Subject: a machine to carry apple bins

We are a university research group working with a fruit farm. Full apple bins stand in the lanes until a tractor has time for them. We want a battery-driven, self-driving carrier that picks up one bin, takes it to the headland and sets it down. We will build one, for our own trials. Students will keep changing its electronics and software, so these must be easy to reach.

A bin is 1200 x 1000 x 800 mm and weighs up to 500 kg full. Its base has 120 mm high openings, two in each long side, 380 mm wide between 145 mm blocks. The bin must rise at least 500 mm clear of the ground.

Lanes are 3 m wide, so keep the machine under 2.25 m. Hail nets limit it to 2.3 m high when driving. It may be 3.2 m long at any steering angle and must turn round on a 6 m headland. Our trailer takes 1,100 kg.

Loaded, it should do at least 2 km/h and climb 10% on wet grass. With any one wheel in a 50 mm rut, all wheels must keep pulling. We need two hours' driving per charge from a 48 V supply, recharged from a 230 V socket. It works in rain and is hosed down: IP65. A stop button on the machine or on the radio must halt everything, even with one fault in the circuit. If it dies in a lane, we must be able to tow it out.

A farm machinery shop will build it. They are good welders, but their mill takes nothing over 500 mm across, so a large welded frame cannot be machined afterwards. We have about €60,000 for material, bought parts and outside work.

## Design

**What the orchard asks of the machine**

I budget 850 kg for the empty machine, but the groups add up to nearer 950 kg, so I size for 950. With the bin that is 1,450 kg, or 14.2 kN.

- Climbing: 10% slope plus 10% rolling resistance on soft grass is 0.2 × 14.2 = 2.84 kN.
- Lifting: 4.9 kN. A bin with a twisted base may rest on two diagonal corners, so each lifting point must bear 2.45 kN.
- Front wheels: half the empty machine plus 18% of the bin, about 5.5 kN. Before they slip they can push with about 0.8 × 5.5 = 4.4 kN at the ground.

**Where the bin rides, and how the machine turns**

| Choice | Alternative | Why it loses |
|---|---|---|
| Frame open at the rear, backing over the bin | Fork behind the rear wheels | It enters the bin's long side; within 3.2 m the wheelbase then shrinks to 1.18 m, and the bin takes 3.7 kN off the front wheels' 4.7 kN |
| Steered front pair, ±90° | Four fixed wheels, skid steering | Sideways scrub needs about 0.8 × 14.2 × 0.94 = 10.7 kN m; the drives give 7.4 kN m at peak |
| Same | Car steering at 40° | The outer rear tyre alone runs a 6.5 m circle |
| Four driven wheels | Two driven wheels | 1.8 kN rated at most, against 2.84 kN |
| Four screw lifts | Hydraulic cylinders | Pump, oil and flow matching for one machine; a screw also holds its load at rest |
| Swinging claws | Fixed hooks | They would strike the end blocks as the machine backs in |

The bay is 1,054 mm clear, leaving 27 mm each side of the bin. Flared guides lead it in and rubber buffers stop it. The bin's middle lies 340 mm ahead of the rear axle, so it never lifts the front.

**Keeping four wheels on rough ground**

The front pair hangs on a yoke that rocks ±8° on a lengthwise pin. Over 430 mm between tyre centres this gives 60 mm of difference. It needs no springs, and the frame stands on three points. The cost is that the rear pair alone resists tipping until the rocking stops touch; the safe cross slope with a raised bin must be worked out before release.

When the front wheels push hardest, 4.4 kN at the ground puts 3.8 kN m on the pin, 0.86 m above. The 34.9 mm pin then sees about 410 MPa. S355 would yield; heat-treated 42CrMo4, good for about 750 MPa at this diameter, does not. Its fatigue life is still to be calculated.

**What each axis needs and gets**

| Axis | Needs | Gets |
|---|---|---|
| Wheel, 4 | 2.84 ÷ 4 × 0.3875 m = 275 N m | 9 N m × 40 × 0.94 = 338 N m, peak 845 |
| Steering | 0.8 × 5.5 × 0.215 = 950 N m with the wheels locked | 120 × 80/19 × 0.95 = 480 N m, peak 720 |
| Lift, 4 | 2.45 kN, 0.19 kN of slide and, with the load on the claw's tip and 40 mm beside the screw, 2 × 1.3 × 0.2 = 0.52 kN of pad friction: 3.2 kN | 8 × 2π × 0.33 / 0.005 = 3.3 kN |
| Claw, 4 | friction only; it swings unloaded | 5 N m |

A 30:1 wheel reducer would give 254 N m, which is too little. The four drives are alike: frameless motor, planetary set, brake and two 30210 taper bearings. The brakes hold 12 × 40 = 480 N m a wheel.

So the steering cannot turn against locked tyres on firm ground. The controller rolls the two front wheels in opposite directions while it steers. The drive is an 08B chain to an 80-tooth ring on a sealed slewing ring. Chain pull at peak is 720 / 0.162 = 4.4 kN.

**Posts, slides and claws**

Each post is a folded, lipped channel. A box-section slide runs in it on acetal pads, shimmed to fit, which costs far less than ground rails. A Tr24 × 5 screw hangs from the post's cap and carries the slide.

A claw loaded with 2.45 kN at 160 mm from its spindle gives 392 N m:

- the pads, 560 mm apart, take 700 N;
- the 30 mm spindle sees 149 MPa, or 237 MPa if the bin rests on the claw's tip.

Once lowered, the claws swing in beneath the posts, 43 to 62 mm above the ground and across about 285 mm, so they fit the bin's 120 × 380 mm openings. As they rise, their roots enter between the post's lips, which stop them swinging out from under the load; on the rear posts a welded guide does this.

**Accuracy without machining the frame**

The nose plate is welded into the frame and cannot be faced afterwards. So a turned boss, bedded on it in epoxy grout, gives the slewing ring its flat seat. The turntable is 310 mm across and fits the mill, so its seat is cut after welding. The yoke is 950 mm long and does not fit. Its two pin sleeves are turned beforehand and welded in on one jig bar, with bores 0.375 mm wider than the pin.

**Pieces, materials and processes**

For one machine I avoid castings and moulds. Profiles come from standard box section, and plates from the laser.

| Pieces | Material | Process and what it asks |
|---|---|---|
| Frame tubes, yoke, legs | S355 box section | sawn; straight cuts and mitres, legs coped to their drums, vent holes in closed frame tubes |
| Frame plates, flanges | S355 plate | laser, tapped |
| Posts, trays, chain case | S235 | laser and folded; lips before webs |
| Drums | S355 pipe | sawn; the rear ones notched |
| Ring boss, hub housings, sleeves | S355 | turned; the boss's seat and pilot in one holding |
| Hub and rotor shafts, rock pin | 42CrMo4 | turned and ground |
| Motor housings, shields, covers | 6061 | turned, drilled |
| Post caps, foot blocks | 6061 | milled |
| Slides, claws | S355, zinc plated | sawn or laser, welded |
| Cabinet and lid | 5052 sheet | laser, folded, TIG welded; a third of steel's weight |
| Guide pads, cable liner | acetal | milled, turned |

Bought: wheels, motors, reducers, brakes, bearings, screws with nuts, chain, controllers, batteries and controls.

**Power, stopping and cables**

Two 48 V, 40 Ah packs hold 3.84 kWh and sit low under the sills. An on-board charger takes 230 V. The stop buttons act through a two-channel relay on two contactors in series, on the controllers' safe-torque-off inputs and on the brake supply. A socket on the cabinet releases the wheel and steering brakes from outside for towing.

The controllers, computer and radio stand on one panel under a hinged lid. The front wheels' cables lie in a loose loop above the slewing ring, which takes up the steering's twist. Each claw's lead ends in a spiral cord inside its post.

**Assembly and service**

1. Weld and paint the frame; fit the rear drives and wheels.
2. Bed the boss; hang the slewing ring, turntable and steering drive.
3. Pin on the finished yoke. The pin has a puller thread.
4. Lower the slides into the posts, then add caps, bearings and motors.
5. Mount cabinet, panel and lid; lay the cables; fit the batteries.

A front drive's lid, board and brake come off with the drive in place, because its inner leads are plugged. Behind a rear drive stands the post, so that drive must first come out toward its wheel.

**Check against the brief**

| Target | Verdict |
|---|---|
| 500 kg bin | not shown yet. The claw spindle holds at rest (237 MPa; S355 yields at 345), but jolts and its sharp step must be added to the sum, and the spindle strengthened if it then fails. Lift force (3.2 of 3.3 kN rated, 5.0 peak) hangs on assumed friction: measure it, and fit stronger motors if it is higher; proof-load test to follow |
| 500 mm clear of ground | met, 600 mm |
| Width 2.25 m | met, 2.01 m over the rear tyres |
| Height 2.3 m driving | met, 2.0 m over the brake lever |
| Length 3.2 m | met, 2.90 m at the worst steering angle |
| 6 m headland | met, 5.0 m circle about the rear axle's middle |
| 1,100 kg | met by estimate, about 950 kg; to be weighed |
| 2 km/h | met, 2.7 km/h |
| 10% on wet grass | met in torque; grip to be tested |
| 50 mm rut under one wheel | met, 60 mm |
| Two hours | 1.42 kN × 0.75 m/s at 75% efficiency draws 1.4 kW; with 0.3 kW for brakes and electronics that gives 2.2 h, but on the level, with packs run flat and no lifting or steering. So two hours are not shown: a full duty cycle has to be reckoned, and larger packs chosen if it falls short; to be tested |
| 48 V, 230 V charging | met, two 48 V packs and an on-board 230 V charger giving 30 A |
| IP65 | seals chosen for it; the steering motor and encoder, the isolator, the limit switches and the panel controls meet rain and hose too, so they are specified to IP65 or better, shaft exits included; to be tested |
| Stop with one fault | two channels; to be tested |
| Towing when dead | wheel and steering brakes release with 24 V from outside, and there are two towing eyes; with 20 mm of trail the tyres turn the steering with about 4.4 × 0.02 = 88 N m, against a motor geared 758:1. If its back-driving torque proves higher, the chain needs a quick release; steering under tow to be tested |
| Electronics easy to reach | met in the cabinet; missed at the rear drives, where a board needs the drive taken out. Question to the research group, to be answered before release: can these two encoder boards stay there, or will students have to change them? If they will, a way to the boards through the post, which the model lacks, has to be worked out together with the post's strength |
| Self-driving | missed: computer, cameras and satellite receiver are on board, but none of them reliably protects a person in the way. Before release it needs what the model still lacks: safety-rated detection of people that covers every way it moves, the sideways swing of its nose included, and acts on the stop relay. A bin would trip it too, so while the machine backs over one, it must leave out the bin's own outline and nothing beside or before it. Which sensors do this, where they stand and how their fields change at a bin has to be worked out, then tested |
| €60,000 | not costed, so quotes are needed before release; one drive design used four times, folded posts and stock sections serve it |

Weak spots still open:

- The mass is about 100 kg over my own budget; the heaviest groups must be lightened.
- The packs come out into the bay, so they cannot be changed with a bin aboard. Does the research group need that? If so, the trays must open another way.
- Lowered claws clear the ground by only 43 mm. One may ground in a rut, so the screw bearing also holds against upward push. Folded claws should therefore travel higher, just below the posts, where the model leaves room for them.
- The steering encoder follows the motor shaft and does not see chain slack; if that upsets the steering, the turntable needs its own encoder.
- With 27 mm each side, backing over a bin needs good guidance, whose error has yet to be determined.

design.py (build123d, millimetres) builds the pieces and their assembly, and ends with product, the parts list, where each made piece names the folder of its shop programs. Its other words: bodies: what moves as one, the first standing still; joins: how the copies of a body hold; joints: a tree, each at 0 in the pose drawn; stops: copies that meet at the end of a range; loops: pins that close a linkage; couples: gears, screws, belts and cables; rolls: how it runs on the floor; cables: drawn only; order: each copy with the way it comes from, and how far; show: about six seconds of the product at work; along: threaded on before the wire is fixed; carries: the load of its use; yearly: how many are made in a year; spec: the ratings, loads, sizes and flows of such a product; drives: what moves each axis; tools: tool points with their payload. Part 1 of 5:

FILE: design.py
"""Orchard bin carrier. x points to its left, y to the rear, z up; the steering axis is x = y = 0."""

import math
from collections import namedtuple

from build123d import *


UP, DOWN, LEFT, RIGHT, BACK, FORE = (0, 0, 1), (0, 0, -1), (1, 0, 0), (-1, 0, 0), (0, 1, 0), (0, -1, 0)
PITCH = {3: 0.5, 4: 0.7, 5: 0.8, 6: 1, 8: 1.25, 10: 1.5, 12: 1.75}
CLEAR = {3: 3.4, 4: 4.5, 5: 5.5, 6: 6.6, 8: 9, 10: 11, 12: 13.5}
Bore = namedtuple("Bore", "at along d depth pitch drilled sunk", defaults=(0, 0, 0))  # with a pitch it is tapped; drilled: depth of the core hole; sunk: countersink
Bar = namedtuple("Bar", "w h wall start end mitres", defaults=((0, 0),))  # box section along x: w along y, h along z


def tapped(at, along, size, depth, blind=False, pitch=None):
    pitch = pitch or PITCH[size]
    return Bore(at, along, size, depth, pitch, depth + math.ceil(2.5 * pitch) if blind else 0)


def polar(radius, angle):
    return radius * math.cos(math.radians(angle)), radius * math.sin(math.radians(angle))


def circle_of(diameter, count, first=0):
    return [polar(diameter / 2, first + 360 * k / count) for k in range(count)]


# Stock
SHEET, PLATE_5, PLATE_6, PLATE_10, PLATE_13, PLATE_16 = 3.04, 4.76, 6.35, 9.53, 12.7, 15.88
TUBE, WALL, LIGHT_WALL = 88.9, 4.76, 3.18
BRACE, RAIL, LEG = 38.1, 50.8, 76.2

# Wheels
Wheel = namedtuple("Wheel", "d width rim offset")  # offset: from the middle to the far face of the disc
FRONT_WHEEL, REAR_WHEEL, LUGS, LUG_H = Wheel(735, 320, 254, 75), Wheel(775, 360, 305, 121), 20, 25
RIM_SEAT_D, RIM_FLANGE_D, RIM_WELL_D, RIM_T = 380, 416, 352, 3.5  # 15 inch rims, 10 and 12 inch wide
DISC_T, WHEEL_PILOT, WHEEL_BOLTS = 6, 94, circle_of(140, 5, 90)  # wheel face: five bolts on 140, centre 94
AXLE_Z, REAR_AXLE_Z, TRAIL = FRONT_WHEEL.d / 2, REAR_WHEEL.d / 2, 20
FRONT_HUB_X, REAR_HUB_X = 290, 941
STEERED, STEER_RANGE, ROCK_RANGE = -26, 90, 8

# Main frame
FRAME_Z = 1010
FRAME_TOP, FRAME_MID = FRAME_Z + TUBE, FRAME_Z + TUBE / 2
NOSE_W, NOSE_Y, NOSE_CROSS_Y, CROSS_Y = 1040, -165, 165, 810
NOSE_X = (NOSE_W - TUBE) / 2
BAY_W, POST_W, POST_D, POST_LIP, POST_Z, POST_TOP = 1054, 203.2, 76.2, 24, 350, 1682
POST_X, POST_OUT = (BAY_W + POST_D) / 2, BAY_W / 2 + POST_D
POST_FRONT, POST_PITCH = 1020, 760
POST_YS = (POST_FRONT + POST_W / 2, POST_FRONT + POST_W / 2 + POST_PITCH)
POST_REAR, POST_GAP, WHEELBASE = POST_FRONT + POST_PITCH + POST_W, POST_PITCH - POST_W, POST_YS[1]
RAIL_Z, SILL_Z, STRUT_Y = 1600, 600, 1545
BRACE_X, BRACE_Y, KNEE_Z, BRACE_LEAN, STAY_LEAN, FOOT_Z = 556, 840, 1295, 30, 13, 370
FRONT_BAND = Bar(TUBE, TUBE, WALL, -NOSE_X, NOSE_X, (45, -45))
NOSE_SIDE_LEFT = Bar(TUBE, TUBE, WALL, NOSE_Y + TUBE / 2, CROSS_Y, (45, 0))
NOSE_SIDE_RIGHT = NOSE_SIDE_LEFT._replace(mitres=(-45, 0))
NOSE_CROSS = Bar(TUBE, TUBE, WALL, TUBE / 2 - NOSE_X, NOSE_X - TUBE / 2)
CROSS_BEAM = Bar(TUBE, TUBE, WALL, -POST_OUT, POST_OUT)
SIDE_BEAM = Bar(TUBE / 2, TUBE, WALL, CROSS_Y, POST_REAR)
TOP_RAIL = Bar(RAIL, RAIL, LIGHT_WALL, 0, POST_GAP)
SILL = Bar(POST_D, RAIL, LIGHT_WALL, 0, POST_GAP)
STRUT = Bar(POST_D, POST_D, LIGHT_WALL, SILL_Z + RAIL, FRAME_TOP)
KNEE = Bar(BRACE, BRACE, LIGHT_WALL, FRAME_TOP, KNEE_Z, (0, -BRACE_LEAN / 2))
UPPER_BRACE = Bar(BRACE, BRACE, LIGHT_WALL, 0, (POST_FRONT - BRACE_Y) / math.sin(math.radians(BRACE_LEAN)), (BRACE_LEAN / 2, BRACE_LEAN - 90))
LOWER_BRACE = Bar(BRACE, BRACE, LIGHT_WALL, 0, (FRAME_Z - FOOT_Z) / math.cos(math.radians(STAY_LEAN)), (-STAY_LEAN, -STAY_LEAN))
CORNER_POST = Bar(BRACE, BRACE, WALL, FRAME_Z, 1145)
NOSE_PLATE_D, GUSSET_L, EYE_D, TOW_EYES = 560, 100, 30, [(-60, -235), (60, -235)]
DRUM_D, DRUM_WALL, FRONT_DRUM_END, REAR_DRUM_END = 323.85, 4.76, 280, REAR_HUB_X - POST_OUT - PLATE_13
AXLE_PLATE_D, AXLE_PLATE_TOP, AXLE_HOLE_D = 344, 720, 174
PLUG_WAY_W, PLUG_WAY_Y, PLUG_WAY_Z, PLUG_WAY_R = 170, 106, 268, 20  # rear drum and axle plate are open at the back, for the plugs and a hand
TRAY_Y, TRAY_Z, TRAY_L, TRAY_W, PACK_GUARD_L = 1468, 402, 477, 84, 365
TRAY_X = BAY_W / 2 + 2 + TRAY_W / 2
BATTERY, BATTERY_SOCKET_Y, BATTERY_BOLTS = (TRAY_W, 465, 185), -180, [(0, -150), (0, 150)]
BAY_GUIDE_L, BAY_GUIDE_ZS, BAY_GUIDE_LEAN, BAY_GUIDE_INSET = 110, (480, 800), 35, 12
BUFFER_D, BUFFER_H, LOW_BUFFER, HIGH_BUFFER_X = 40, 40, (460, 740), 300  # the stops for the bin, on the ground and raised

# Wheel drive, along z from the wheel face toward the brake cover
HUB_D, HUB_T, HUB_SEAL_D, HUB_SEAT_D, HUB_HEX, HUB_END = 170, 16, 70, 50, 41, 124
CONE_SEAT_D, HUB_GAP = HUB_SEAT_D + 0.016, 1  # m5 under the turning cones; the narrow gap behind the flange keeps mud from the seal
TAPER_OD, TAPER_SEAT, TAPER_T, TAPER_CUP = 90, 89.95, 21.75, 17  # bearing 30210, pressed into its seat
CONE_Z, CUP_GAP, SEAL_Z, SEAL_W, HUB_NUT_T = 32, 11.25, 20, 10, 11
CUP_ZS = (CONE_Z + TAPER_T, CONE_Z + TAPER_T + CUP_GAP)
HUB_NUT_Z = CUP_ZS[1] + TAPER_T
HUB_HEX_Z, CONE_SEAT_END = HUB_NUT_Z + 13.25, HUB_NUT_Z - 5
DRIVE_D, DRIVE_FLANGE_D, DRIVE_FLANGE_Z, DRIVE_SEAT_Z, DRIVE_PILOT = 210, 270, 44, 58, 160
REDUCER_Z, MOTOR_Z, SHIELD_Z, COVER_Z, BRAKE_Z, DRIVE_END = 102, 162, 234, 252, 266, 335
REDUCER_RATIO, COVER_D, COVER_T = 40, 168, 4
RING_GROOVE_W, RING_GROOVE_DEPTH, CASE_RING_R, INPUT_SEAL = 2.65, 1.55, 83, (32, 47, 7)  # grooves for O-rings of 2 mm cord
SPIGOT_Z, SPIGOT_BORE, SHIELD_RING_Z = 226.5, 140, 230.3
STATOR_D, STATOR_Z, STACK, STATOR_BORE, ROTOR_BORE = 150, 192, 25, 116, 98
BALL_D, BALL_OD, BALL_W = 25, 47, 12  # bearing 6005
JOURNAL_D, BALL_SEAT, SLIDING_SEAT, WAVE_GAP = 25.01, 46.985, 47.02, 2  # k5, M7 and H7; a wave washer pushes the ring that slides
BALL_ZS = (169, 231)
SHAFT_D, SHAFT_START, SHAFT_END, ROTOR_SEAT_D, KEY_ZS, KEY, KEY_L = 19, 132, 316, 30, (147, 283), 6, 20
HUB_KEY_Z, MAGNET_SINK = 203, 0.5  # the magnet stands on the steel, which would short its field if it lay in it
SOCKET_Z, SOCKET_ANGLES, BREATHER_ANGLE, FLAT_R, FLAT_W = 300, (100, 132), 340, 80, 36  # signal and power; each stands on a milled flat
SOCKET_D, SOCKET_H, SOCKET_SPIGOT, SOCKET_FLANGE, SOCKET_FLANGE_T, SOCKET_SCREWS = 23, 21.5, 20, 28, 3, circle_of(32, 4, 45)  # M23 socket with a square flange
PLUG_D, PLUG_L, PLUG_OVER, SOCKETS_MID = 27, 72, 12, sum(SOCKET_ANGLES) / 2  # straight M23 plug
BOARD_ANGLE, BOARD_SPAN = SOCKETS_MID - 180, 124  # the posts part the power leads from the signal leads
BRAKE_D, BRAKE_L, BRAKE_SCREWS = 103, 49.8, circle_of(90, 3, BOARD_ANGLE + 90)
BOARD_Z, BOARD_T, BOARD_HOLES, BOARD_POSTS, SENSOR_BOARD, SENSOR_SOCKET = 321, 1.6, circle_of(BOARD_SPAN, 2), circle_of(BOARD_SPAN, 2, BOARD_ANGLE), (140, 32), (38, -10)
DRIVE_SCREWS, TIE_SCREWS, TIE_SEAT = circle_of(240, 8, 22.5), circle_of(186, 6), 243.5
COVER_SCREW_Z, COVER_SCREW_ANGLES, O_RING_Z = 256.5, (30, 150, 270), 262.3
COVER_BORE, COVER_MOUTH, COVER_MOUTH_Z, COVER_END = 140, STATOR_D, 318, DRIVE_END - COVER_T  # its lid takes the same O-ring as the end shield
COVER_LID_Z, COVER_LID_RING_Z, COVER_LID_SCREWS = 324, 327, circle_of(159, 6, 30)
INNER_PLUGS = {"Phase plug": (15, 34, 270), "Brake plug": (10, 20, 185), "Hall plug": (10, 26, 10)}  # diameter, height and angle, on the end shield round the brake
INNER_PLUG_R, INNER_PLUG_EAR, INNER_PLUG_FOOT = 61, 12, 3
LEAD_R, HALL_ANGLE = 65.65, 45
PHASE_HOLES, HALL_HOLE = [polar(LEAD_R, HALL_ANGLE + 185 + turn) for turn in (-10, 0, 10)], polar(LEAD_R, HALL_ANGLE)

# Steering
BOSS_D, BOSS_BORE, BOSS_T, BOSS_PILOT = 216, 150, 13, 4
BOSS_Z = FRAME_Z - PLATE_10 - BOSS_T
SLEW_BORE, SLEW_RACE, SLEW_D, SLEW_T, SLEW_STEP, SLEW_PILOT, SLEW_SINK = 160, 227, 295, 35, 5, 240, 12  # four-point slewing ring
SLEW_TOP = BOSS_Z - SLEW_STEP
TABLE_D, SEAT_RS, SEAT_DEPTH, TABLE_DRAINS = 310, (105, SLEW_D / 2 + 0.05), 3.2, [(x, y) for x in (-85, 85) for y in (-25, 25)]
TABLE_TOP = SLEW_TOP - SLEW_T + SEAT_DEPTH
TABLE_Z = TABLE_TOP - PLATE_16
SLEW_INNER, SLEW_OUTER = circle_of(184, 8, 22.5), circle_of(270, 8, 22.5)
PEG_D, PEG_R, PEG_ZS, CABLE_WAY_D, LINER_D, LINER_BORE = 38.1, 54, (TABLE_TOP, FRAME_Z - 1), 70, 62, 52
CHAIN_PITCH, ROLLER_D, BIG_TEETH, SMALL_TEETH, SMALL_T, SMALL_L = 12.7, 8.51, 80, 19, 7.2, 28  # chain 08B-1
CHAIN_Z = SLEW_TOP + PLATE_6 / 2
PULLEY_TEETH, BELT_PITCH, BELT_W, PULLEY_HUB, PULLEY_L, PULLEY_KEY_L = 30, 5, 9, 6.5, 19, 14  # HTD 5M belt from the motor to the encoder
PULLEY_Z, PULLEY_R = CHAIN_Z + SMALL_T / 2, PULLEY_TEETH * BELT_PITCH / 2 / math.pi - 0.57
STEER_MOTOR, IDLER = (596, 265), (600, 140)
BED_Z, PILLAR_D, PILLARS = 964.5, 25.4, [(552, 75), (662, 75), (552, 333), (668, 333)]
BED_X, SHELF_X, SHELF_Y = 534, 688, (55, 352)
IDLER_Z, STEER_MOTOR_Z = BED_Z - PLATE_10, BED_Z - 2 * PLATE_10
TENSION_DROP, TAKE_UP, CLAMP_BOLTS = 20, (-3, 12), [(x, y) for x in (-14, 30) for y in (-62, 62)]  # the motor's travel takes up 22 mm of chain
STEER_MOTOR_D, STEER_MOTOR_L, STEER_SCREWS, STEER_SOCKET_ZS = 90, 255, circle_of(70, 4, 45), (-215, -180)
IDLER_D, IDLER_L, IDLER_SCREWS = 76, 105, circle_of(62, 3, 60)
STAND_D, STAND_H, STAND_FLANGE_D, BELL_H, STAND_SCREWS = 60, 120, 88, 72, circle_of(75, 2, 90)
GUARD_Y, GUARD_X, GUARD_DROP = (-70, 45), 565, 85
CASE_T, CASE_R, CASE_POST_H, CASE_LIP, TONGUE_X = 1.52, 180, 24, 18, 512  # chain case
CASE_Z = FRAME_Z - PLATE_10 - CASE_POST_H - CASE_T
CASE_POSTS = [[(-20, -195), (200, 20), (400, 35)], [(-147, 130), (200, 150), (310, 265)]]  # front and rear half; all stand inside the path of the rocked yoke's ends

# Front yoke
YOKE_L, YOKE_W, YOKE_TOP = 950, 342.9, 905
ROCK_Z, YOKE_Z = YOKE_TOP - TUBE / 2, YOKE_TOP - TUBE
YOKE_X, YOKE_Y = (YOKE_L - TUBE) / 2, (YOKE_W - TUBE) / 2
YOKE_BEAM = Bar(TUBE, TUBE, WALL, -YOKE_X, YOKE_X, (45, -45))
YOKE_END = Bar(TUBE, TUBE, WALL, -YOKE_Y, YOKE_Y, (45, -45))
PAD_XS, PAD_W, PAD_INNER, PAD_OUTER = (315, 485), 330, [(345, -45), (345, 45)], [(445, -35), (445, 35)]
LEG_X, LEG_Y, LEG_TOP = 435, 108, YOKE_Z - 2 * PLATE_13
LEG_BAR = Bar(LEG, LEG, WALL, 77, LEG_TOP - AXLE_Z)
PIN_D, PIN_L, PIVOT_D, PIVOT_L, WEB_Y, SLEEVE_D = 34.925, 280, 63.5, 146, 54, 50
KEEPER_SCREWS, ROCK_STOP_XS, ROCK_STOP_Y = (-45, 45), (70, 102), 93
YOKE_WAY_Y, YOKE_WAY_D = -45, 30
YOKE_DRAIN_X, YOKE_DRAIN_D = 290, 8  # rain that follows the cables into the yoke leaves by the undersides of its beams
SPARE_X, SPARE_Z, SPARE_R = 255, 873, 50  # a spare turn of each front cable, low enough to pass under the chain case when the yoke rocks

# Lift posts
LIFT_DOWN, LIFT_UP, LEAD, SCREW_D, SCREW_END_D = 360, 300, 5, 24, 17  # travel and Tr24 x 5 screw, whose root is 18.5
CAP_W, CAP_D, CAP_H, CAP_SKIRT = 217, 90, 55, 30
CAP_TOP = POST_TOP + CAP_H - CAP_SKIRT
CAP_SCREW_YS, CAP_SCREW_Z, CLAW_CABLE_Y, GLAND_H = (-85, 85), POST_TOP - 15, 55, 70
SPIRAL_D, SPIRAL_Y = 28, 50  # the claw's spiral cord
THRUST_D, THRUST_T, THRUST_SINK, THRUST_LEDGE_D, SUPPORT_T = 40, 17.5, 20, 35, 1.5  # bearing 3203 holds the screw up and down
THRUST_Z, THRUST_SEAT = CAP_TOP - THRUST_SINK, THRUST_D + 0.02  # H7
RETAINER_D, RETAINER_T, CAP_RING_R = 54, 4, 30
LANTERN_H, LANTERN_D, LANTERN_FLANGE_D, LANTERN_T, LANTERN_FOOT = 55, 60, 86, 6, 8
LANTERN_SCREWS, LIFT_MOTOR_SCREWS = circle_of(73, 4), circle_of(40, 4, 45)
LEVER_ROOT, LEVER_LEAN, LEVER_L, LEVER_BOSS_L = (39, -15, 124), 20, 118, 25  # one screw-in lever releases the brake of any lift motor
LEVER_WAY = Vector(UP).rotate(Axis.Y, LEVER_LEAN)
NUT_W, NUT_L, NUT_PLAY, NUT_WASHER_T, NUT_FLOAT, NUT_SCREWS = 36, 36, 0.5, 1.5, 2, [(0, -25), (0, 25)]  # the square nut floats further than the pads' play
CAGE_D, CAGE_W, CAGE_R, CAGE_FLOOR, CAGE_HOLE_D = 42, 63, 4, 8, 33
CAGE_H = CAGE_FLOOR + NUT_PLAY + NUT_L + NUT_WASHER_T
SLIDE_Z, FOOT_H, SLIDE_TOP = 430, 74, POST_TOP - LIFT_UP - PLATE_13
NUT_Z, FOOT_TOP = SLIDE_TOP - NUT_WASHER_T - NUT_L, SLIDE_Z + FOOT_H
SCREW_LOW = NUT_Z - LIFT_DOWN
SLIDE = Bar(139.7, 57.15, WALL, FOOT_TOP, SLIDE_TOP)
GUIDE_ZS, GUIDE_L, GUIDE_PLAY, GUIDE_SEAT, GUIDE_BORE, SHIM_T = (750, 1310), 60, 0.5, 12, 8, 1.52
GUIDE_W, GUIDE_T = POST_D - 2 * PLATE_5 - 2 * GUIDE_PLAY, (POST_W - SLIDE.w - GUIDE_PLAY) / 2 - PLATE_5 - SHIM_T
LIMIT_ZS = (798, 930)  # at the top of the travel the tube's end leaves the lower switch; at the bottom a hole comes to the upper one
FOOT_YS, FOOT_D, FOOT_R, FOOT_SINK, FOOT_SCREWS = (-SLIDE.w / 2, 85), 57, 9.5, 9, [(x, y) for x in (-12, 12) for y in (-12, -52)]
DRAIN_W, DRAIN_DEPTH = 6.35, 6
CLAW_Y, CLAW_TOP, CLAW_L, CLAW_W, CLAW_SHAFT_D, CLAW_RANGE = 40, 419, 260, 40, 30, 90
CLAW_HEEL_R, CLAW_ROOT, CLAW_PAD = 32, (45, 68), (190, 36, 3)  # the heel clears the post's web and the axle plate at every angle
CLAW_STOP_D, CLAW_STOP_R, CLAW_STOP_L, CLAW_STOP_SINK, CLAW_SLOT_W = 16, 29.5, 60, 34, 17.4  # a hardened pin, for the 5.8 kN of braking with a full bin
CLIP_ROOM_D, CLIP_Z = 43, 60
LEAD_IN, CLAW_GUIDE_H = (12, 21), 380
CLAW_MOTOR_SCREWS, CLAW_PLATE_SCREWS, CLAW_MOTOR_L, CLAW_DRIVE_D, CLAW_KEY = circle_of(32, 2, 45), [(-12, 9), (12, 9)], 132, 12, 4
PALLET, PALLET_BLOCK, PALLET_BOARD = (1000, 1200, 144), 145, 22
PALLET_Y = sum(POST_YS) / 2 + CLAW_Y - PALLET[1] / 2  # against its stops it lies evenly on the four claws

# Cabinet
CAB_D, CAB_H, CAB_LIP, LID_SKIRT, LID_GAP = 880, 289, 20, 24, 2
GASKET_T, GASKET_FREE, GASKET_INSET, GASKET_W = 5.9, 8, 9, 6  # soft foam, squeezed by 26%
CAB_REAR, CAB_TOP, CAB_FLOOR = NOSE_Y + CAB_D, FRAME_TOP + CAB_H, FRAME_TOP + SHEET
LID_TOP, LID_OVER = CAB_TOP + GASKET_T + SHEET, LID_GAP + SHEET
CONTROL_Z, CONTROL_PITCH, CONTROL_HOLE, LOCK_Z = 1255, 165, 22.3, 1342
HINGE_XS, HINGE_Y, HINGE_Z, LID_RANGE = (-330, 330), CAB_REAR + PLATE_10 + 13, LID_TOP - LID_SKIRT - 6, 100
HINGE_SCREW_XS, BOX_LEAF_Z, LID_LEAF_Z = (-18, 18), -24, 15
STAY_FOOT, STAY_HEAD, STAY_BOSS_D, STAY_BOSS_L, STAY_EYE, STAY_GAP = Vector(0, 347, 1251), Vector(0, 610, 1376), 50.8, 25, 10, 6
STAY_PIN_L, STAY_SEAT, STAY_ROD_L = STAY_EYE + STAY_GAP, STAY_EYE / 2 + STAY_GAP, 245
STAY_X, HINGE_AT = NOSE_W / 2 - SHEET - STAY_BOSS_L - STAY_SEAT, Vector(0, HINGE_Y, HINGE_Z)
STAY_SHUT = (STAY_HEAD - STAY_FOOT).length
STAY_STROKE = (HINGE_AT + (STAY_HEAD - HINGE_AT).rotate(Axis.X, -LID_RANGE) - STAY_FOOT).length - STAY_SHUT
RIB_H, RIB_X, RIB_YS = 35, STAY_X - STAY_SEAT - PLATE_10, (NOSE_Y + 60, CAB_REAR - 35)
ENTRY_Y, ENTRY_Z, ENTRY_PITCH, FLOOR_ENTRY = 630, 1277, 26, (-250, 15)
RELEASE_AT, PANEL_HOLE, SOUNDER_AT = (NOSE_W / 2, -134, 1328), 16.3, (NOSE_W / 2, -33, 1040)
VENT_AT, VENT_THREAD, VENT_L, VENT_NUT_T = (170, 20), 32, 10, 6  # M32 x 1.5 membrane vent in the floor, where the nose plate keeps the spray off
CAB_SCREWS = [(x, y) for x in (NOSE_X, -NOSE_X) for y in (-40, 300, 590)]
SPACER_D, SPACER_H, PANEL_W, PANEL_YS = 19.05, 12, 976, (80, 680)
PANEL_SCREWS, PANEL_TOP = [(x, y) for x in (NOSE_X, 0, -NOSE_X) for y in (110, 666)], CAB_FLOOR + SPACER_H + PLATE_6
CHARGER, CHARGER_X, CHARGER_SCREWS = (170, 270, 378), -613, [(-613, -120), (-613, 60)]
INLET, INLET_AT, INLET_EAR = (115, 95, 48), (-578, -52), 67
ISOLATOR_Y, JUNCTION_X = 648, 560
EARTH_Y, ANTENNA_Y = 190, 420
IO_BOARD, IO_AT, IO_POST_H = (160, 100), (330, 170), 10
IO_CLAWS, IO_SUPPLY, IO_BUS, IO_PANEL = [(x, 38) for x in (18, 52, -18, -52)], (-56, -40), (-22, -40), (40, -40)  # sockets
IO_HOLES = [(x * (IO_BOARD[0] / 2 - 5), y * (IO_BOARD[1] / 2 - 5)) for x in (-1, 0, 1) for y in (-1, 1)]
UNITS = {  # length, width, height, and where the copies stand on the mounting panel
    "Drive controller": ((140, 100, 45), [(x, 600) for x in (180, -180, 360, -360, 0)]),
    "Lift controller": ((110, 75, 32), [(x, 460) for x in (110, 290, -110, -290)]),
    "Converter": ((160, 90, 42), [(-380, 320)]),
    "Fuse block": ((190, 70, 50), [(0, 320)]),
    "Contactor": ((60, 60, 72), [(190, 320), (310, 320)]),
    "Safety relay": ((45, 100, 110), [(-200, 320)]),
    "Brake relay": ((70, 90, 45), [(-425, 460)]),
    "Precharge relay": ((60, 50, 45), [(425, 320)]),
    "Terminal block": ((70, 60, 45), [(425, 460)]),
    "Computer": ((200, 130, 60), [(-350, 170)]),
    "Radio unit": ((120, 80, 35), [(-130, 170)]),
    "Satellite receiver": ((120, 80, 40), [(80, 170)]),
}
UNIT_FOOT, UNIT_EAR = 4, 9
UNIT_SCREWS = {name: [(x + s * (size[0] / 2 + UNIT_EAR), y) for x, y in places for s in (-1, 1)] for name, (size, places) in UNITS.items()}

# Drilled and tapped holes, in each piece's own coordinates; a box section's x runs along it
THROUGH_WALL = WALL + 1
CAB_SCREW_HOLES = [tapped((y, 0, TUBE / 2), DOWN, 5, THROUGH_WALL) for x, y in CAB_SCREWS if x > 0]
EARTH_HOLES = [tapped((EARTH_Y, TUBE / 2, 0), FORE, 5, THROUGH_WALL)]
SOUNDER_HOLES = [tapped((SOUNDER_AT[1], -TUBE / 2, SOUNDER_AT[2] - FRAME_MID), BACK, 6, THROUGH_WALL)]
INLET_HOLES = [tapped((INLET_AT[0] + x, INLET_AT[1], 0), UP, 5, PLATE_6) for x in (-INLET_EAR, INLET_EAR)]
BUFFER_HOLES = [tapped((x, TUBE / 2, 0), FORE, 8, THROUGH_WALL) for x in (HIGH_BUFFER_X, -HIGH_BUFFER_X)]
BUFFER_LUG_HOLES = [tapped((0, 0, PLATE_13), DOWN, 8, PLATE_13)]
ISOLATOR_HOLES = [tapped((ISOLATOR_Y + y, -TUBE / 2, 0), BACK, 5, THROUGH_WALL) for y in (-85, 85)]
JUNCTION_HOLES = [tapped((s * JUNCTION_X + x, -TUBE / 2, 22), BACK, 5, THROUGH_WALL) for s in (1, -1) for x in (-18, 18)]
CAMERA_DROPS = (20, 42)
BIN_CAMERA_HOLES = [tapped((0, TUBE / 2, TUBE / 2 - z), FORE, 5, THROUGH_WALL) for z in CAMERA_DROPS]
CORNER_HOLES = [tapped((CORNER_POST.end - z, -BRACE / 2, 0), BACK, 5, THROUGH_WALL) for z in CAMERA_DROPS]
NOSE_PLATE_HOLES = [*[tapped((x, y, PLATE_10), DOWN, 5, PLATE_10) for half in CASE_POSTS for x, y in half], *[tapped((x, y, PLATE_10), DOWN, 10, PLATE_10) for x, y in SLEW_INNER]]
BOSS_HOLES = [Bore((x, y, BOSS_T), DOWN, CLEAR[10], BOSS_T) for x, y in SLEW_INNER]
RING_HOLES = [tapped((x, y, PLATE_16), DOWN, 12, PLATE_16) for x, y in DRIVE_SCREWS]
YOKE_PAD_HOLES = [tapped((x, y, PLATE_13), DOWN, 12, PLATE_13) for x, y in PAD_OUTER]
LEG_PLATE_HOLES = [tapped((x, y, PLATE_13), DOWN, 12, PLATE_13) for x, y in PAD_INNER]
FRONT_BEAM_HOLES = [Bore((0, TUBE / 2, 0), FORE, SLEEVE_D, THROUGH_WALL), *[Bore((s * YOKE_DRAIN_X, 0, -TUBE / 2), UP, YOKE_DRAIN_D, THROUGH_WALL) for s in (1, -1)]]
KEEPER_HOLES = [tapped((x, -TUBE / 2, 0), BACK, 5, THROUGH_WALL) for x in KEEPER_SCREWS]
YOKE_END_HOLES = [Bore((YOKE_WAY_Y, s * TUBE / 2, 0), (0, -s, 0), YOKE_WAY_D, THROUGH_WALL) for s in (1, -1)]
PULLER_HOLES = [tapped((0, 0, PIN_L), DOWN, 10, 15, blind=True)]
REAR_BEAM_HOLES = [*FRONT_BEAM_HOLES, Bore((0, -TUBE / 2, 0), BACK, SLEEVE_D, THROUGH_WALL), *KEEPER_HOLES]
PILLAR_H = FRAME_Z - BED_Z
PILLAR_HOLES = [tapped((0, 0, PILLAR_H), DOWN, 10, 20, blind=True)]
SHELF_HOLES = [tapped((IDLER[0] + x, IDLER[1] + y, PLATE_10), DOWN, 5, PLATE_10) for x, y in STAND_SCREWS]
GUARD_HOLES = [tapped((SHELF_X, y, PLATE_10 / 2), RIGHT, 4, 9, blind=True) for y in (110, 290)]
BED_HOLES = [tapped((STEER_MOTOR[0] + x, STEER_MOTOR[1] + y, PLATE_10), DOWN, 10, PLATE_10) for x, y in CLAMP_BOLTS]
TENSION_HOLES = [tapped((0, -TENSION_DROP, PLATE_13), DOWN, 10, PLATE_13)]
IDLER_HOLES = [tapped((x, y, 0), DOWN, 6, 13, blind=True) for x, y in IDLER_SCREWS]
STAND_HOLES = [*[Bore((x, y, 6), DOWN, CLEAR[5], 6) for x, y in STAND_SCREWS], tapped((STAND_D / 2, 0, STAND_H - 9), RIGHT, 5, 11)]
HUB_HOLES = [tapped((x, y, 0), UP, 12, HUB_T) for x, y in WHEEL_BOLTS]
HUB_HOUSING_HOLES = [*[Bore((x, y, DRIVE_FLANGE_Z), UP, CLEAR[12], DRIVE_SEAT_Z - DRIVE_FLANGE_Z) for x, y in DRIVE_SCREWS],
                     *[tapped((x, y, REDUCER_Z), DOWN, 8, 21, blind=True) for x, y in TIE_SCREWS]]
MOTOR_HOUSING_HOLES = [Bore((x, y, SHIELD_Z), DOWN, CLEAR[8], SHIELD_Z - MOTOR_Z) for x, y in TIE_SCREWS]
COVER_SCREW_HOLES = [tapped((*polar(DRIVE_PILOT / 2, a), COVER_SCREW_Z), (*polar(-1, a), 0), 4, 8, blind=True) for a in COVER_SCREW_ANGLES]
TIE_SEATS = [Bore((x, y, COVER_Z), DOWN, 14, COVER_Z - TIE_SEAT) for x, y in TIE_SCREWS]
BRAKE_HOLES = [tapped((x, y, BRAKE_Z), DOWN, 5, 12, blind=True) for x, y in BRAKE_SCREWS]
BOARD_POST_HOLES = [tapped((x, y, BRAKE_Z), DOWN, 4, 10, blind=True) for x, y in BOARD_POSTS]
LEAD_HOLES = [Bore((x, y, BRAKE_Z), DOWN, 8, BRAKE_Z - BALL_ZS[1]) for x, y in (*PHASE_HOLES, HALL_HOLE)]
INNER_PLUG_HOLES = [tapped(tuple(Vector(INNER_PLUG_R, INNER_PLUG_EAR, BRAKE_Z).rotate(Axis.Z, angle)), DOWN, 3, 6, blind=True) for _, _, angle in INNER_PLUGS.values()]
SHIELD_HOLES = [*[Bore((x, y, COVER_Z), DOWN, CLEAR[8], COVER_Z - SHIELD_Z) for x, y in TIE_SCREWS], *TIE_SEATS, *BRAKE_HOLES, *BOARD_POST_HOLES, *INNER_PLUG_HOLES, *LEAD_HOLES, *COVER_SCREW_HOLES]
FLAT_WALL = FLAT_R - COVER_BORE / 2  # the holes of a flat are given as it faces +x
SOCKET_HOLES = [Bore((FLAT_R, 0, SOCKET_Z), RIGHT, SOCKET_SPIGOT, FLAT_WALL + 1), *[tapped((FLAT_R, y, SOCKET_Z + z), RIGHT, 3, 6, blind=True) for y, z in SOCKET_SCREWS]]
BREATHER_HOLES = [tapped((FLAT_R, 0, SOCKET_Z), RIGHT, 12, FLAT_WALL + 1, pitch=1.5)]
COVER_FLATS = {**dict.fromkeys(SOCKET_ANGLES, SOCKET_HOLES), BREATHER_ANGLE: BREATHER_HOLES}
COVER_END_HOLES = [tapped((x, y, COVER_END), DOWN, 3, 7.5, blind=True) for x, y in COVER_LID_SCREWS]
COVER_LID_HOLES = [Bore((x, y, DRIVE_END), DOWN, CLEAR[3], COVER_T, sunk=6.9) for x, y in COVER_LID_SCREWS]
COVER_HOLES = [Bore((*polar(COVER_D / 2, a), COVER_SCREW_Z), (*polar(-1, a), 0), CLEAR[4], COVER_T + 1) for a in COVER_SCREW_ANGLES]
POST_CAP_HOLES = [tapped((s * POST_D / 2, y, CAP_SCREW_Z), (-s, 0, 0), 5, THROUGH_WALL) for s in (1, -1) for y in CAP_SCREW_YS]
LIMIT_HOLES = [tapped((POST_D / 2, 0, z), RIGHT, 12, THROUGH_WALL, pitch=1) for z in LIMIT_ZS]
CAP_TOP_HOLES = [*[tapped((x, y, CAP_TOP), DOWN, 5, 14, blind=True) for x, y in LANTERN_SCREWS], tapped((0, CLAW_CABLE_Y, CAP_TOP), DOWN, 16, CAP_TOP - POST_TOP, pitch=1.5)]
CAP_SIDE_HOLES = [Bore((s * CAP_D / 2, y, CAP_SCREW_Z), (-s, 0, 0), CLEAR[5], 8) for s in (1, -1) for y in CAP_SCREW_YS]
LANTERN_HOLES = [*[Bore((x, y, 0), UP, CLEAR[5], LANTERN_FOOT) for x, y in LANTERN_SCREWS], *[Bore((x, y, LANTERN_H), DOWN, CLEAR[5], LANTERN_T + 1) for x, y in LIFT_MOTOR_SCREWS]]
GUIDE_HOLES = [tapped((z, s * SLIDE.w / 2, 0), (0, -s, 0), 5, THROUGH_WALL) for z in GUIDE_ZS for s in (1, -1)]
SLIDE_FLAG_HOLES = [Bore((LIMIT_ZS[1] + LIFT_DOWN, 0, s * SLIDE.h / 2), (0, 0, -s), 20, THROUGH_WALL) for s in (1, -1)]  # they never come out of the post
SLIDE_HEAD_HOLES = [Bore((x, y, PLATE_13), DOWN, CLEAR[6], PLATE_13, sunk=14) for x, y in NUT_SCREWS]
CAGE_HOLES = [tapped((x, y, CAGE_H), DOWN, 6, 15, blind=True) for x, y in NUT_SCREWS]
FOOT_PLATE_HOLES = [tapped((x, y, 0), UP, 8, PLATE_13) for x, y in FOOT_SCREWS]
FOOT_SEATS = [Bore((x, y, 0), UP, 14, FOOT_SINK) for x, y in FOOT_SCREWS]
CLAW_STOP_HOLES = [Bore((0, CLAW_Y + s * CLAW_STOP_R, 0), UP, CLAW_STOP_D - 0.02, CLAW_STOP_SINK) for s in (1, -1)]  # one for a rear claw, one for a front claw
FOOT_TOP_HOLES = [tapped((x, y, FOOT_H), DOWN, 5, 12, blind=True) for x, y in CLAW_PLATE_SCREWS]
HINGE_PAD_HOLES = [tapped((x, 0, PLATE_10), DOWN, 5, PLATE_10) for x in HINGE_SCREW_XS]
STAY_BOSS_HOLES = [tapped((0, 0, STAY_BOSS_L), DOWN, 5, 12, blind=True)]
RIB_HOLES = [tapped((STAY_HEAD.Y, STAY_HEAD.Z - LID_TOP + SHEET, PLATE_10), DOWN, 5, PLATE_10)]
SPACER_HOLES = [tapped((0, 0, SPACER_H), DOWN, 6, SPACER_H)]
FLOOR_ENTRY_HOLES = [Bore((FLOOR_ENTRY[0] + x * (ENTRY_PITCH + 10), FLOOR_ENTRY[1], CAB_FLOOR), DOWN, CLEAR[5], SHEET) for x in (-1, 1)]
PANEL_HOLES = [*[tapped((x, y, PLATE_6), DOWN, 5, PLATE_6) for places in UNIT_SCREWS.values() for x, y in places],
               *[tapped((IO_AT[0] + x, IO_AT[1] + y, PLATE_6), DOWN, 3, PLATE_6) for x, y in IO_HOLES]]


def side_entry_holes(side):
    return [Bore((side * NOSE_W / 2, ENTRY_Y + y * (2 * ENTRY_PITCH + 10), ENTRY_Z), (-side, 0, 0), CLEAR[5], SHEET) for y in (-1, 1)]


def vent(bar):
    """A 5 mm hole in the underside that vents and drains a section which is welded shut."""
    return [Bore(((bar.start + bar.end) / 2, 0, -bar.h / 2), UP, 5, bar.wall + 1)]


# Half sections of the turned pieces: (radius, z), or (radius, z, chamfer)
HUB_SHAFT = [(0, -10), (WHEEL_PILOT / 2 - 0.1, -10, 1.5), (WHEEL_PILOT / 2 - 0.1, 0), (HUB_D / 2, 0, 1), (HUB_D / 2, HUB_T, 1), (HUB_SEAL_D / 2, HUB_T), (HUB_SEAL_D / 2, CONE_Z, 1.5),
             (CONE_SEAT_D / 2, CONE_Z), (CONE_SEAT_D / 2, CONE_SEAT_END), (HUB_SEAT_D / 2, CONE_SEAT_END + 1), (HUB_SEAT_D / 2, HUB_HEX_Z, 1), (23.5, HUB_HEX_Z), (23.5, HUB_END, 1), (0, HUB_END)]
HUB_HOUSING = [(TAPER_SEAT / 2, HUB_T + HUB_GAP, 1), (60, HUB_T + HUB_GAP, 1), (60, DRIVE_FLANGE_Z), (DRIVE_FLANGE_D / 2, DRIVE_FLANGE_Z, 1), (DRIVE_FLANGE_D / 2, DRIVE_SEAT_Z, 1), (DRIVE_D / 2, DRIVE_SEAT_Z),
               (DRIVE_D / 2, REDUCER_Z, 1), (DRIVE_PILOT / 2, REDUCER_Z, 1), (DRIVE_PILOT / 2, CUP_ZS[1] + TAPER_CUP), (TAPER_SEAT / 2, CUP_ZS[1] + TAPER_CUP, 1), (TAPER_SEAT / 2, CUP_ZS[1]),
               (40, CUP_ZS[1]), (40, CUP_ZS[0]), (TAPER_SEAT / 2, CUP_ZS[0])]
MOTOR_HOUSING = [(DRIVE_PILOT / 2, MOTOR_Z, 0.5), (DRIVE_D / 2, MOTOR_Z, 1), (DRIVE_D / 2, SHIELD_Z, 1), (STATOR_D / 2 + 0.025, SHIELD_Z, 1), (STATOR_D / 2 + 0.025, STATOR_Z), (73, STATOR_Z),
                 (73, BALL_ZS[0] + BALL_W), (BALL_SEAT / 2, BALL_ZS[0] + BALL_W, 0.5), (BALL_SEAT / 2, BALL_ZS[0]), (20.5, BALL_ZS[0]), (20.5, MOTOR_Z + 3.5), (DRIVE_PILOT / 2, MOTOR_Z + 3.5)]
O_RING_GROOVE, SHIELD_GROOVE, COVER_LID_GROOVE = [(d / 2 - RING_GROOVE_DEPTH, z - RING_GROOVE_W / 2, z + RING_GROOVE_W / 2)
                                                  for d, z in ((DRIVE_PILOT, O_RING_Z), (STATOR_D, SHIELD_RING_Z), (COVER_MOUTH, COVER_LID_RING_Z))]
END_SHIELD = [(SLIDING_SEAT / 2, BALL_ZS[1], 0.5), (SPIGOT_BORE / 2, BALL_ZS[1]), (SPIGOT_BORE / 2, SPIGOT_Z, 0.5), (STATOR_D / 2, SPIGOT_Z, 0.5), (STATOR_D / 2, SHIELD_Z),
              (DRIVE_D / 2, SHIELD_Z, 1), (DRIVE_D / 2, COVER_Z, 2), (DRIVE_PILOT / 2 - 0.05, COVER_Z),
              (DRIVE_PILOT / 2 - 0.05, BRAKE_Z, 0.5), (20.5, BRAKE_Z), (20.5, BALL_ZS[1] + BALL_W + WAVE_GAP), (SLIDING_SEAT / 2, BALL_ZS[1] + BALL_W + WAVE_GAP)]
BRAKE_COVER = [(DRIVE_PILOT / 2, COVER_Z, 1), (COVER_D / 2, COVER_Z, 0.5), (COVER_D / 2, COVER_END, 0.5), (COVER_MOUTH / 2, COVER_END, 1), (COVER_MOUTH / 2, COVER_MOUTH_Z), (COVER_BORE / 2, COVER_MOUTH_Z, 1),
               (COVER_BORE / 2, BRAKE_Z + 1, 1), (DRIVE_PILOT / 2, BRAKE_Z + 1)]
COVER_LID = [(0, COVER_END), (COVER_BORE / 2, COVER_END), (COVER_BORE / 2, COVER_LID_Z, 0.5), (COVER_MOUTH / 2 - 0.05, COVER_LID_Z, 0.5), (COVER_MOUTH / 2 - 0.05, COVER_END), (COVER_D / 2, COVER_END, 0.5),
             (COVER_D / 2, DRIVE_END, 0.5), (0, DRIVE_END)]
ROTOR_SHAFT = [(0, SHAFT_START), (SHAFT_D / 2, SHAFT_START, 1), (SHAFT_D / 2, BALL_ZS[0] - 3), (JOURNAL_D / 2, BALL_ZS[0] - 3, 1), (JOURNAL_D / 2, BALL_ZS[0] + BALL_W), (ROTOR_SEAT_D / 2 + 0.02, BALL_ZS[0] + BALL_W, 0.5),
               (ROTOR_SEAT_D / 2 + 0.02, STATOR_Z + STACK + 2), (17, STATOR_Z + STACK + 2, 0.5), (17, BALL_ZS[1], 2), (JOURNAL_D / 2, BALL_ZS[1]), (JOURNAL_D / 2, BALL_ZS[1] + BALL_W + 3, 1),
               (SHAFT_D / 2, BALL_ZS[1] + BALL_W + 3), (SHAFT_D / 2, SHAFT_END, 1), (0, SHAFT_END)]
MAGNET_HOLES = [Bore((0, 0, SHAFT_END), DOWN, 6.1, MAGNET_SINK)]
HUB_KEYWAY = ROTOR_SEAT_D / 2 + 3.3  # DIN 6885, key 8 x 7
ROTOR_HUB = [(ROTOR_SEAT_D / 2, STATOR_Z - 5, 0.5), (51, STATOR_Z - 5, 0.5), (51, STATOR_Z - 2), (ROTOR_BORE / 2 - 0.015, STATOR_Z - 2), (ROTOR_BORE / 2 - 0.015, STATOR_Z + STACK + 2, 0.5), (ROTOR_SEAT_D / 2, STATOR_Z + STACK + 2, 0.5)]
RING_BOSS = [(BOSS_BORE / 2, -BOSS_PILOT, 0.5), (SLEW_BORE / 2 - 0.03, -BOSS_PILOT, 0.5), (SLEW_BORE / 2 - 0.03, 0), (BOSS_D / 2, 0, 0.5), (BOSS_D / 2, BOSS_T, 0.5), (BOSS_BORE / 2, BOSS_T, 0.5)]
CABLE_LINER = [(LINER_BORE / 2, TABLE_Z - 3, 2.5), (LINER_D / 2, TABLE_Z - 3, 1), (LINER_D / 2, TABLE_TOP), (LINER_D / 2 + 2, TABLE_TOP), (LINER_D / 2 + 2, FRAME_Z + 6, 1), (LINER_BORE / 2, FRAME_Z + 6, 2.5)]
ROCK_PIN = [(0, 0), (PIN_D / 2, 0, 1.5), (PIN_D / 2, PIN_L, 1.5), (0, PIN_L)]
PIVOT_BORE, PIVOT_BUSH_BORE = 39, 35
PIVOT_TUBE = [(PIVOT_BORE / 2, -PIVOT_L / 2, 0.5), (PIVOT_D / 2, -PIVOT_L / 2, 1), (PIVOT_D / 2, PIVOT_L / 2, 1), (PIVOT_BORE / 2, PIVOT_L / 2, 0.5)]
SLEEVE_BORE, SLEEVE_Y, SLEEVE_COLLAR, PIN_END = 35.3, PIVOT_L / 2 + 2.5, YOKE_Y - TUBE / 2, YOKE_W / 2 - 0.5  # the pin stands still in them, with room for the pull of the welds
REAR_SLEEVE = [(SLEEVE_BORE / 2, SLEEVE_Y, 0.5), (31, SLEEVE_Y, 0.5), (31, SLEEVE_COLLAR), (SLEEVE_D / 2 - 0.1, SLEEVE_COLLAR), (SLEEVE_D / 2 - 0.1, PIN_END, 1), (SLEEVE_BORE / 2, PIN_END, 1)]
FRONT_SLEEVE = [*REAR_SLEEVE[:4], (SLEEVE_D / 2 - 0.1, YOKE_W / 2 - WALL, 1), (14, YOKE_W / 2 - WALL), (14, PIN_L - PIN_END), (SLEEVE_BORE / 2, PIN_L - PIN_END)]
IDLER_HOUSING = [(BALL_SEAT / 2, -IDLER_L, 0.5), (IDLER_D / 2, -IDLER_L, 1), (IDLER_D / 2, 0, 1), (BALL_SEAT / 2, 0, 0.5), (BALL_SEAT / 2, -BALL_W), (20.5, -BALL_W), (20.5, BALL_W + 8 - IDLER_L), (BALL_SEAT / 2, BALL_W + 8 - IDLER_L)]
IDLER_COLLAR = PULLEY_Z - IDLER_Z
IDLER_SHAFT = [(0, 3 - IDLER_L), (JOURNAL_D / 2, 3 - IDLER_L, 1), (JOURNAL_D / 2, 0), (15.5, 0, 0.5), (15.5, IDLER_COLLAR, 0.5), (BALL_D / 2, IDLER_COLLAR), (BALL_D / 2, 54, 1), (5, 54), (5, 80, 0.5), (0, 80)]
IDLER_GROOVE, IDLER_KEY_Z = (11.95, 6.5 - IDLER_L, 7.8 - IDLER_L), IDLER_COLLAR + PULLEY_L / 2
ENCODER_STAND = [(20, 0, 0.5), (STAND_FLANGE_D / 2, 0, 0.5), (STAND_FLANGE_D / 2, 6, 0.5), (STAND_D / 2, 6), (STAND_D / 2, STAND_H, 2), (20, STAND_H, 0.5)]
LANTERN = [(RETAINER_D / 2, 0, 0.5), (LANTERN_FLANGE_D / 2, 0, 0.5), (LANTERN_FLANGE_D / 2, LANTERN_FOOT, 0.5), (LANTERN_D / 2, LANTERN_FOOT), (LANTERN_D / 2, LANTERN_H, 1), (16.05, LANTERN_H, 0.3),
           (16.05, LANTERN_H - LANTERN_T), (25, LANTERN_H - LANTERN_T), (25, RETAINER_T), (RETAINER_D / 2, RETAINER_T)]
BEARING_RETAINER = [(THRUST_LEDGE_D / 2, THRUST_T - THRUST_SINK, 0.3), (THRUST_D / 2 - 0.03, THRUST_T - THRUST_SINK, 0.5), (THRUST_D / 2 - 0.03, 0.2), (RETAINER_D / 2 - 0.04, 0.2, 0.3),
                    (RETAINER_D / 2 - 0.04, RETAINER_T, 0.5), (THRUST_LEDGE_D / 2, RETAINER_T, 0.3)]
SPINDLE_TOP = FOOT_TOP - 4.5
CLAW_SPINDLE = [(0, CLAW_TOP - PLATE_16 + 2), (12.4, CLAW_TOP - PLATE_16 + 2, 1), (12.4, CLAW_TOP), (20, CLAW_TOP), (20, SLIDE_Z - 2.3, 0.5), (CLAW_SHAFT_D / 2 - 0.03, SLIDE_Z - 2.3), (CLAW_SHAFT_D / 2 - 0.03, SPINDLE_TOP, 1), (0, SPINDLE_TOP)]
SPINDLE_GROOVE, SPINDLE_BORE = (14.3, SLIDE_Z + CLIP_Z + 1.9, SLIDE_Z + CLIP_Z + 3.5), Bore((0, 0, SPINDLE_TOP), DOWN, CLAW_DRIVE_D + 0.1, 26)
SPINDLE_KEYWAY, SPINDLE_KEYWAY_Z = CLAW_DRIVE_D / 2 + 1.8, SPINDLE_TOP - 17  # DIN 6885, key 4 x 4


# Features that many pieces share
def corners(profile):
    """The points of a half section with its chamfers cut."""
    points = []
    for before, point, after in zip(profile[-1:] + profile, profile, profile[1:] + profile[:1]):
        here = Vector(*point[:2])
        ends = [here + (Vector(*other[:2]) - here).normalized() * point[2] for other in (before, after)] if len(point) > 2 else [here]
        points += [(end.X, end.Y) for end in ends]
    return points


def half_section(profile):
    with BuildSketch(Plane.XZ) as section:
        Polygon(*corners(profile), align=None)
    return section.sketch

def outline(points, plane=Plane.XY):
    """A face from corners (x, y), or (x, y, radius)."""
    with BuildSketch(plane) as face:
        Polygon(*[p[:2] for p in points], align=None)
        for p in points:
            if len(p) > 2:
                fillet(face.vertices().sort_by_distance((*p[:2], 0))[0], p[2])
    return face.sketch


def folded(points, thickness, plane):
    """The section of a sheet with square bends, from its middle line; the inside radius is one thickness."""
    line = [Vector(*p) for p in points]
    normals = [(b - a).normalized().rotate(Axis.Z, 90) for a, b in zip(line, line[1:])]
    sides = []
    for half in (thickness / 2, -thickness / 2):
        side = [tuple(line[0] + normals[0] * half)[:2]]
        for point, before, after in zip(line[1:], normals, normals[1:]):
            side.append((*tuple(point + (before + after) * half)[:2], 1.5 * thickness - half * before.cross(after).Z))
        sides.append([*side, tuple(line[-1] + normals[-1] * half)[:2]])
    return outline(sides[1] + sides[0][::-1], plane)


def block(x0, x1, y0, y1, z0, z1, mode=Mode.ADD):
    with Locations(((x0 + x1) / 2, (y0 + y1) / 2, (z0 + z1) / 2)):
        Box(abs(x1 - x0), abs(y1 - y0), abs(z1 - z0), mode=mode)


def rod(diameter, z0, z1, places=((0, 0),), mode=Mode.ADD):
    with Locations(*[(x, y, (z0 + z1) / 2) for x, y in places]):
        Cylinder(diameter / 2, abs(z1 - z0), mode=mode)


def stub(diameter, length, at, along, mode=Mode.ADD):
    with Locations(Plane(at, z_dir=along)):
        Cylinder(diameter / 2, length, align=(Align.CENTER, Align.CENTER, Align.MIN), mode=mode)


def drill(holes):
    for hole in holes:
        stub(hole.d, hole.depth, hole.at, hole.along, Mode.SUBTRACT)
        if hole.drilled:
            stub(hole.d - hole.pitch, hole.drilled, hole.at, hole.along, Mode.SUBTRACT)
        if hole.sunk:
            with Locations(Plane(hole.at, z_dir=hole.along)):
                Cone(hole.sunk / 2, 0, hole.sunk / 2, align=(Align.CENTER, Align.CENTER, Align.MIN), mode=Mode.SUBTRACT)


def groove(root, z0, z1):
    revolve(half_section([(root, z0), (root + 5, z0), (root + 5, z1), (root, z1)]), Axis.Z, mode=Mode.SUBTRACT)


def keyway(z, radius, width, length, depth):
    with BuildSketch(Plane((0, radius - depth, z), x_dir=UP, z_dir=BACK)) as slot:
        SlotOverall(length, width)
    extrude(slot.sketch, depth + 1, mode=Mode.SUBTRACT)


def box_section(bar):
    """A sawn length of box section with its mitres."""
    with BuildSketch(Plane.YZ.offset(bar.start - 2 * bar.w)) as section:
        RectangleRounded(bar.w, bar.h, 2 * bar.wall)
        RectangleRounded(bar.w - 2 * bar.wall, bar.h - 2 * bar.wall, bar.wall, mode=Mode.SUBTRACT)
    extrude(section.sketch, bar.end - bar.start + 4 * bar.w)
    for x, mitre, keep in zip((bar.start, bar.end), bar.mitres, (Keep.TOP, Keep.BOTTOM)):
        split(bisect_by=Plane((x, 0, 0), z_dir=(*polar(1, -mitre), 0)), keep=keep)


def sawn(bar, holes=()):
    with BuildPart() as tube:
        box_section(bar)
        drill(holes)
    return tube.part


def turned(profile, holes=()):
    with BuildPart() as piece:
        revolve(half_section(profile), Axis.Z)
        drill(holes)
    return piece.part


def pitch_radius(teeth):
    return CHAIN_PITCH / 2 / math.sin(math.pi / teeth)


def sprocket_outline(teeth):
    """Roller seats and flanks for chain 08B; a gap points along +x."""
    radius, seat = pitch_radius(teeth), ROLLER_D / 2 + 0.25
    root, mouth = Vector(radius - seat, 0), Vector(radius, 0) + Vector(*polar(seat, 118))
    tip = Vector(*polar(radius + 2.6, 180 / teeth - math.degrees(0.9 / radius)))
    edges = []
    for k in range(teeth):
        turn = lambda p, side=1, step=0: Vector(p.X, side * p.Y).rotate(Axis.Z, 360 * (k + step) / teeth)
        edges += [Edge.make_line(turn(tip, -1), turn(mouth, -1)), Edge.make_three_point_arc(turn(mouth, -1), turn(root), turn(mouth)),
                  Edge.make_line(turn(mouth), turn(tip)), Edge.make_line(turn(tip), turn(tip, -1, 1))]
    return Face(Wire(edges))


def case_corners(end_x):
    """The chain case, clockwise from its front end: three corners round the large sprocket, and two walls that run to the steering bed."""
    front, rear = [math.degrees(math.atan2(y, BED_X) + side * math.acos(CASE_R / math.hypot(BED_X, y))) for y, side in zip(SHELF_Y, (-1, 1))]
    step = (front + 360 - rear) / 3
    ends = [(end_x, (CASE_R - end_x * polar(1, angle)[0]) / polar(1, angle)[1]) for angle in (front, rear)]
    return [ends[0], *[polar(CASE_R / math.cos(math.radians(step / 2)), front - step * (k + 0.5)) for k in range(3)], ends[1]]


# Main frame: welded box section and plate
def make_front_band():
    return sawn(FRONT_BAND)


def make_nose_side_left():
    return sawn(NOSE_SIDE_LEFT, CAB_SCREW_HOLES + ISOLATOR_HOLES + SOUNDER_HOLES)


def make_nose_side_right():
    return sawn(NOSE_SIDE_RIGHT, CAB_SCREW_HOLES + EARTH_HOLES)


def make_nose_cross():
    return sawn(NOSE_CROSS, vent(NOSE_CROSS._replace(start=300)))


def make_cross_beam():
    return sawn(CROSS_BEAM, JUNCTION_HOLES + BIN_CAMERA_HOLES + BUFFER_HOLES)


def make_side_beam():
    return sawn(SIDE_BEAM)


def make_top_rail():
    return sawn(TOP_RAIL, vent(TOP_RAIL))


def make_sill():
    return sawn(SILL, vent(SILL))


def make_strut():
    return sawn(STRUT)


def make_knee():
    return sawn(KNEE, vent(KNEE))


def make_upper_brace():
    return sawn(UPPER_BRACE)


def make_lower_brace():
    return sawn(LOWER_BRACE, vent(LOWER_BRACE))


def make_corner_post():
    return sawn(CORNER_POST, CORNER_HOLES)


def make_brace_foot():
    with BuildPart() as foot:
        extrude(outline([(-26, -65, 8), (26, -65, 8), (26, 0), (-26, 0)]), PLATE_10)
    return foot.part


def make_buffer_lug():
    """Reaches into the bay from the lower brace; the origin is on the buffer's axis."""
    root, half = LOW_BUFFER[0] - BRACE_X + BRACE / 2, BUFFER_D / 2 + 4
    with BuildPart() as lug:
        extrude(outline([(root, 10), (-half, -half, 15), (half, -half, 15), (half, half, 15), (root, 70)]), PLATE_13)
        drill(BUFFER_LUG_HOLES)
    return lug.part


def make_bay_guide():
    """Leads the bin into the bay and away from the cables behind the post; its eye takes a lashing hook."""
    half = (BAY_GUIDE_ZS[1] - BAY_GUIDE_ZS[0]) / 2
    with BuildPart() as guide:
        extrude(outline([(0, -half), (BAY_GUIDE_L, 20 - half, 30), (BAY_GUIDE_L, half - 20, 30), (0, half)]), PLATE_6)
        rod(EYE_D, 0, PLATE_6, [(BAY_GUIDE_L - 35, 0)], Mode.SUBTRACT)
    return guide.part


def make_post():
    """A lipped channel, open toward -x; the bevelled ends of its lips lead the rising claw in."""
    x, y, lip = (POST_D - PLATE_5) / 2, (POST_W - PLATE_5) / 2, POST_W / 2 - POST_LIP
    with BuildPart() as post:
        extrude(folded([(-x, -lip), (-x, -y), (x, -y), (x, y), (-x, y), (-x, lip)], PLATE_5, Plane.XY.offset(POST_Z)), POST_TOP - POST_Z, dir=UP)
        for s in (1, -1):
            bevel = outline([(s * lip, POST_Z), (s * (lip + LEAD_IN[0]), POST_Z), (s * lip, POST_Z + LEAD_IN[1])], Plane.YZ.offset(-POST_D / 2))
            extrude(bevel, PLATE_5, dir=LEFT, mode=Mode.SUBTRACT)
        drill(POST_CAP_HOLES + LIMIT_HOLES)
    return post.part


def make_claw_guide():
    """Widens the forward lip of a rear post, so that a raised claw stands midway between two edges and cannot swing out from under the load."""
    width = 2 * CLAW_Y
    with BuildPart() as guide:
        extrude(outline([(0, 0), (width - LEAD_IN[0], 0), (width, LEAD_IN[1]), (width, CLAW_GUIDE_H, 10), (0, CLAW_GUIDE_H)]), PLATE_5)
    return guide.part


def make_nose_plate():
    swing = STEER_RANGE + 5 + math.degrees(math.asin(PEG_D / 2 / PEG_R))
    with BuildPart() as plate:
        with BuildSketch():
            Polygon(*reversed(case_corners(TONGUE_X)), align=None)  # a tongue roofs the chain
            offset(amount=8)
            Circle(NOSE_PLATE_D / 2)
            Circle(CABLE_WAY_D / 2, mode=Mode.SUBTRACT)
            with Locations(*TOW_EYES):
                Circle(EYE_D / 2, mode=Mode.SUBTRACT)
            with BuildLine():  # the ends of this window stop the steering peg
                arc = CenterArc((0, 0), PEG_R + PEG_D / 2 + 3, 90 - swing, 2 * swing)
                Polyline(arc @ 1, (0, 0), arc @ 0)
            make_face(mode=Mode.SUBTRACT)
        extrude(amount=PLATE_10)
        drill(NOSE_PLATE_HOLES)
    return plate.part


def make_nose_gusset():
    with BuildPart() as gusset:
        extrude(outline([(0, 12), (0, TUBE - 10), (-12, TUBE - 10), (-GUSSET_L, 10), (-GUSSET_L, 0), (-12, 0)]), PLATE_10, dir=UP)
    return gusset.part


def make_ring_boss():
    """The flat seat and the pilot of the slewing ring; it is bedded on the welded nose plate in epoxy grout."""
    return turned(RING_BOSS, BOSS_HOLES)
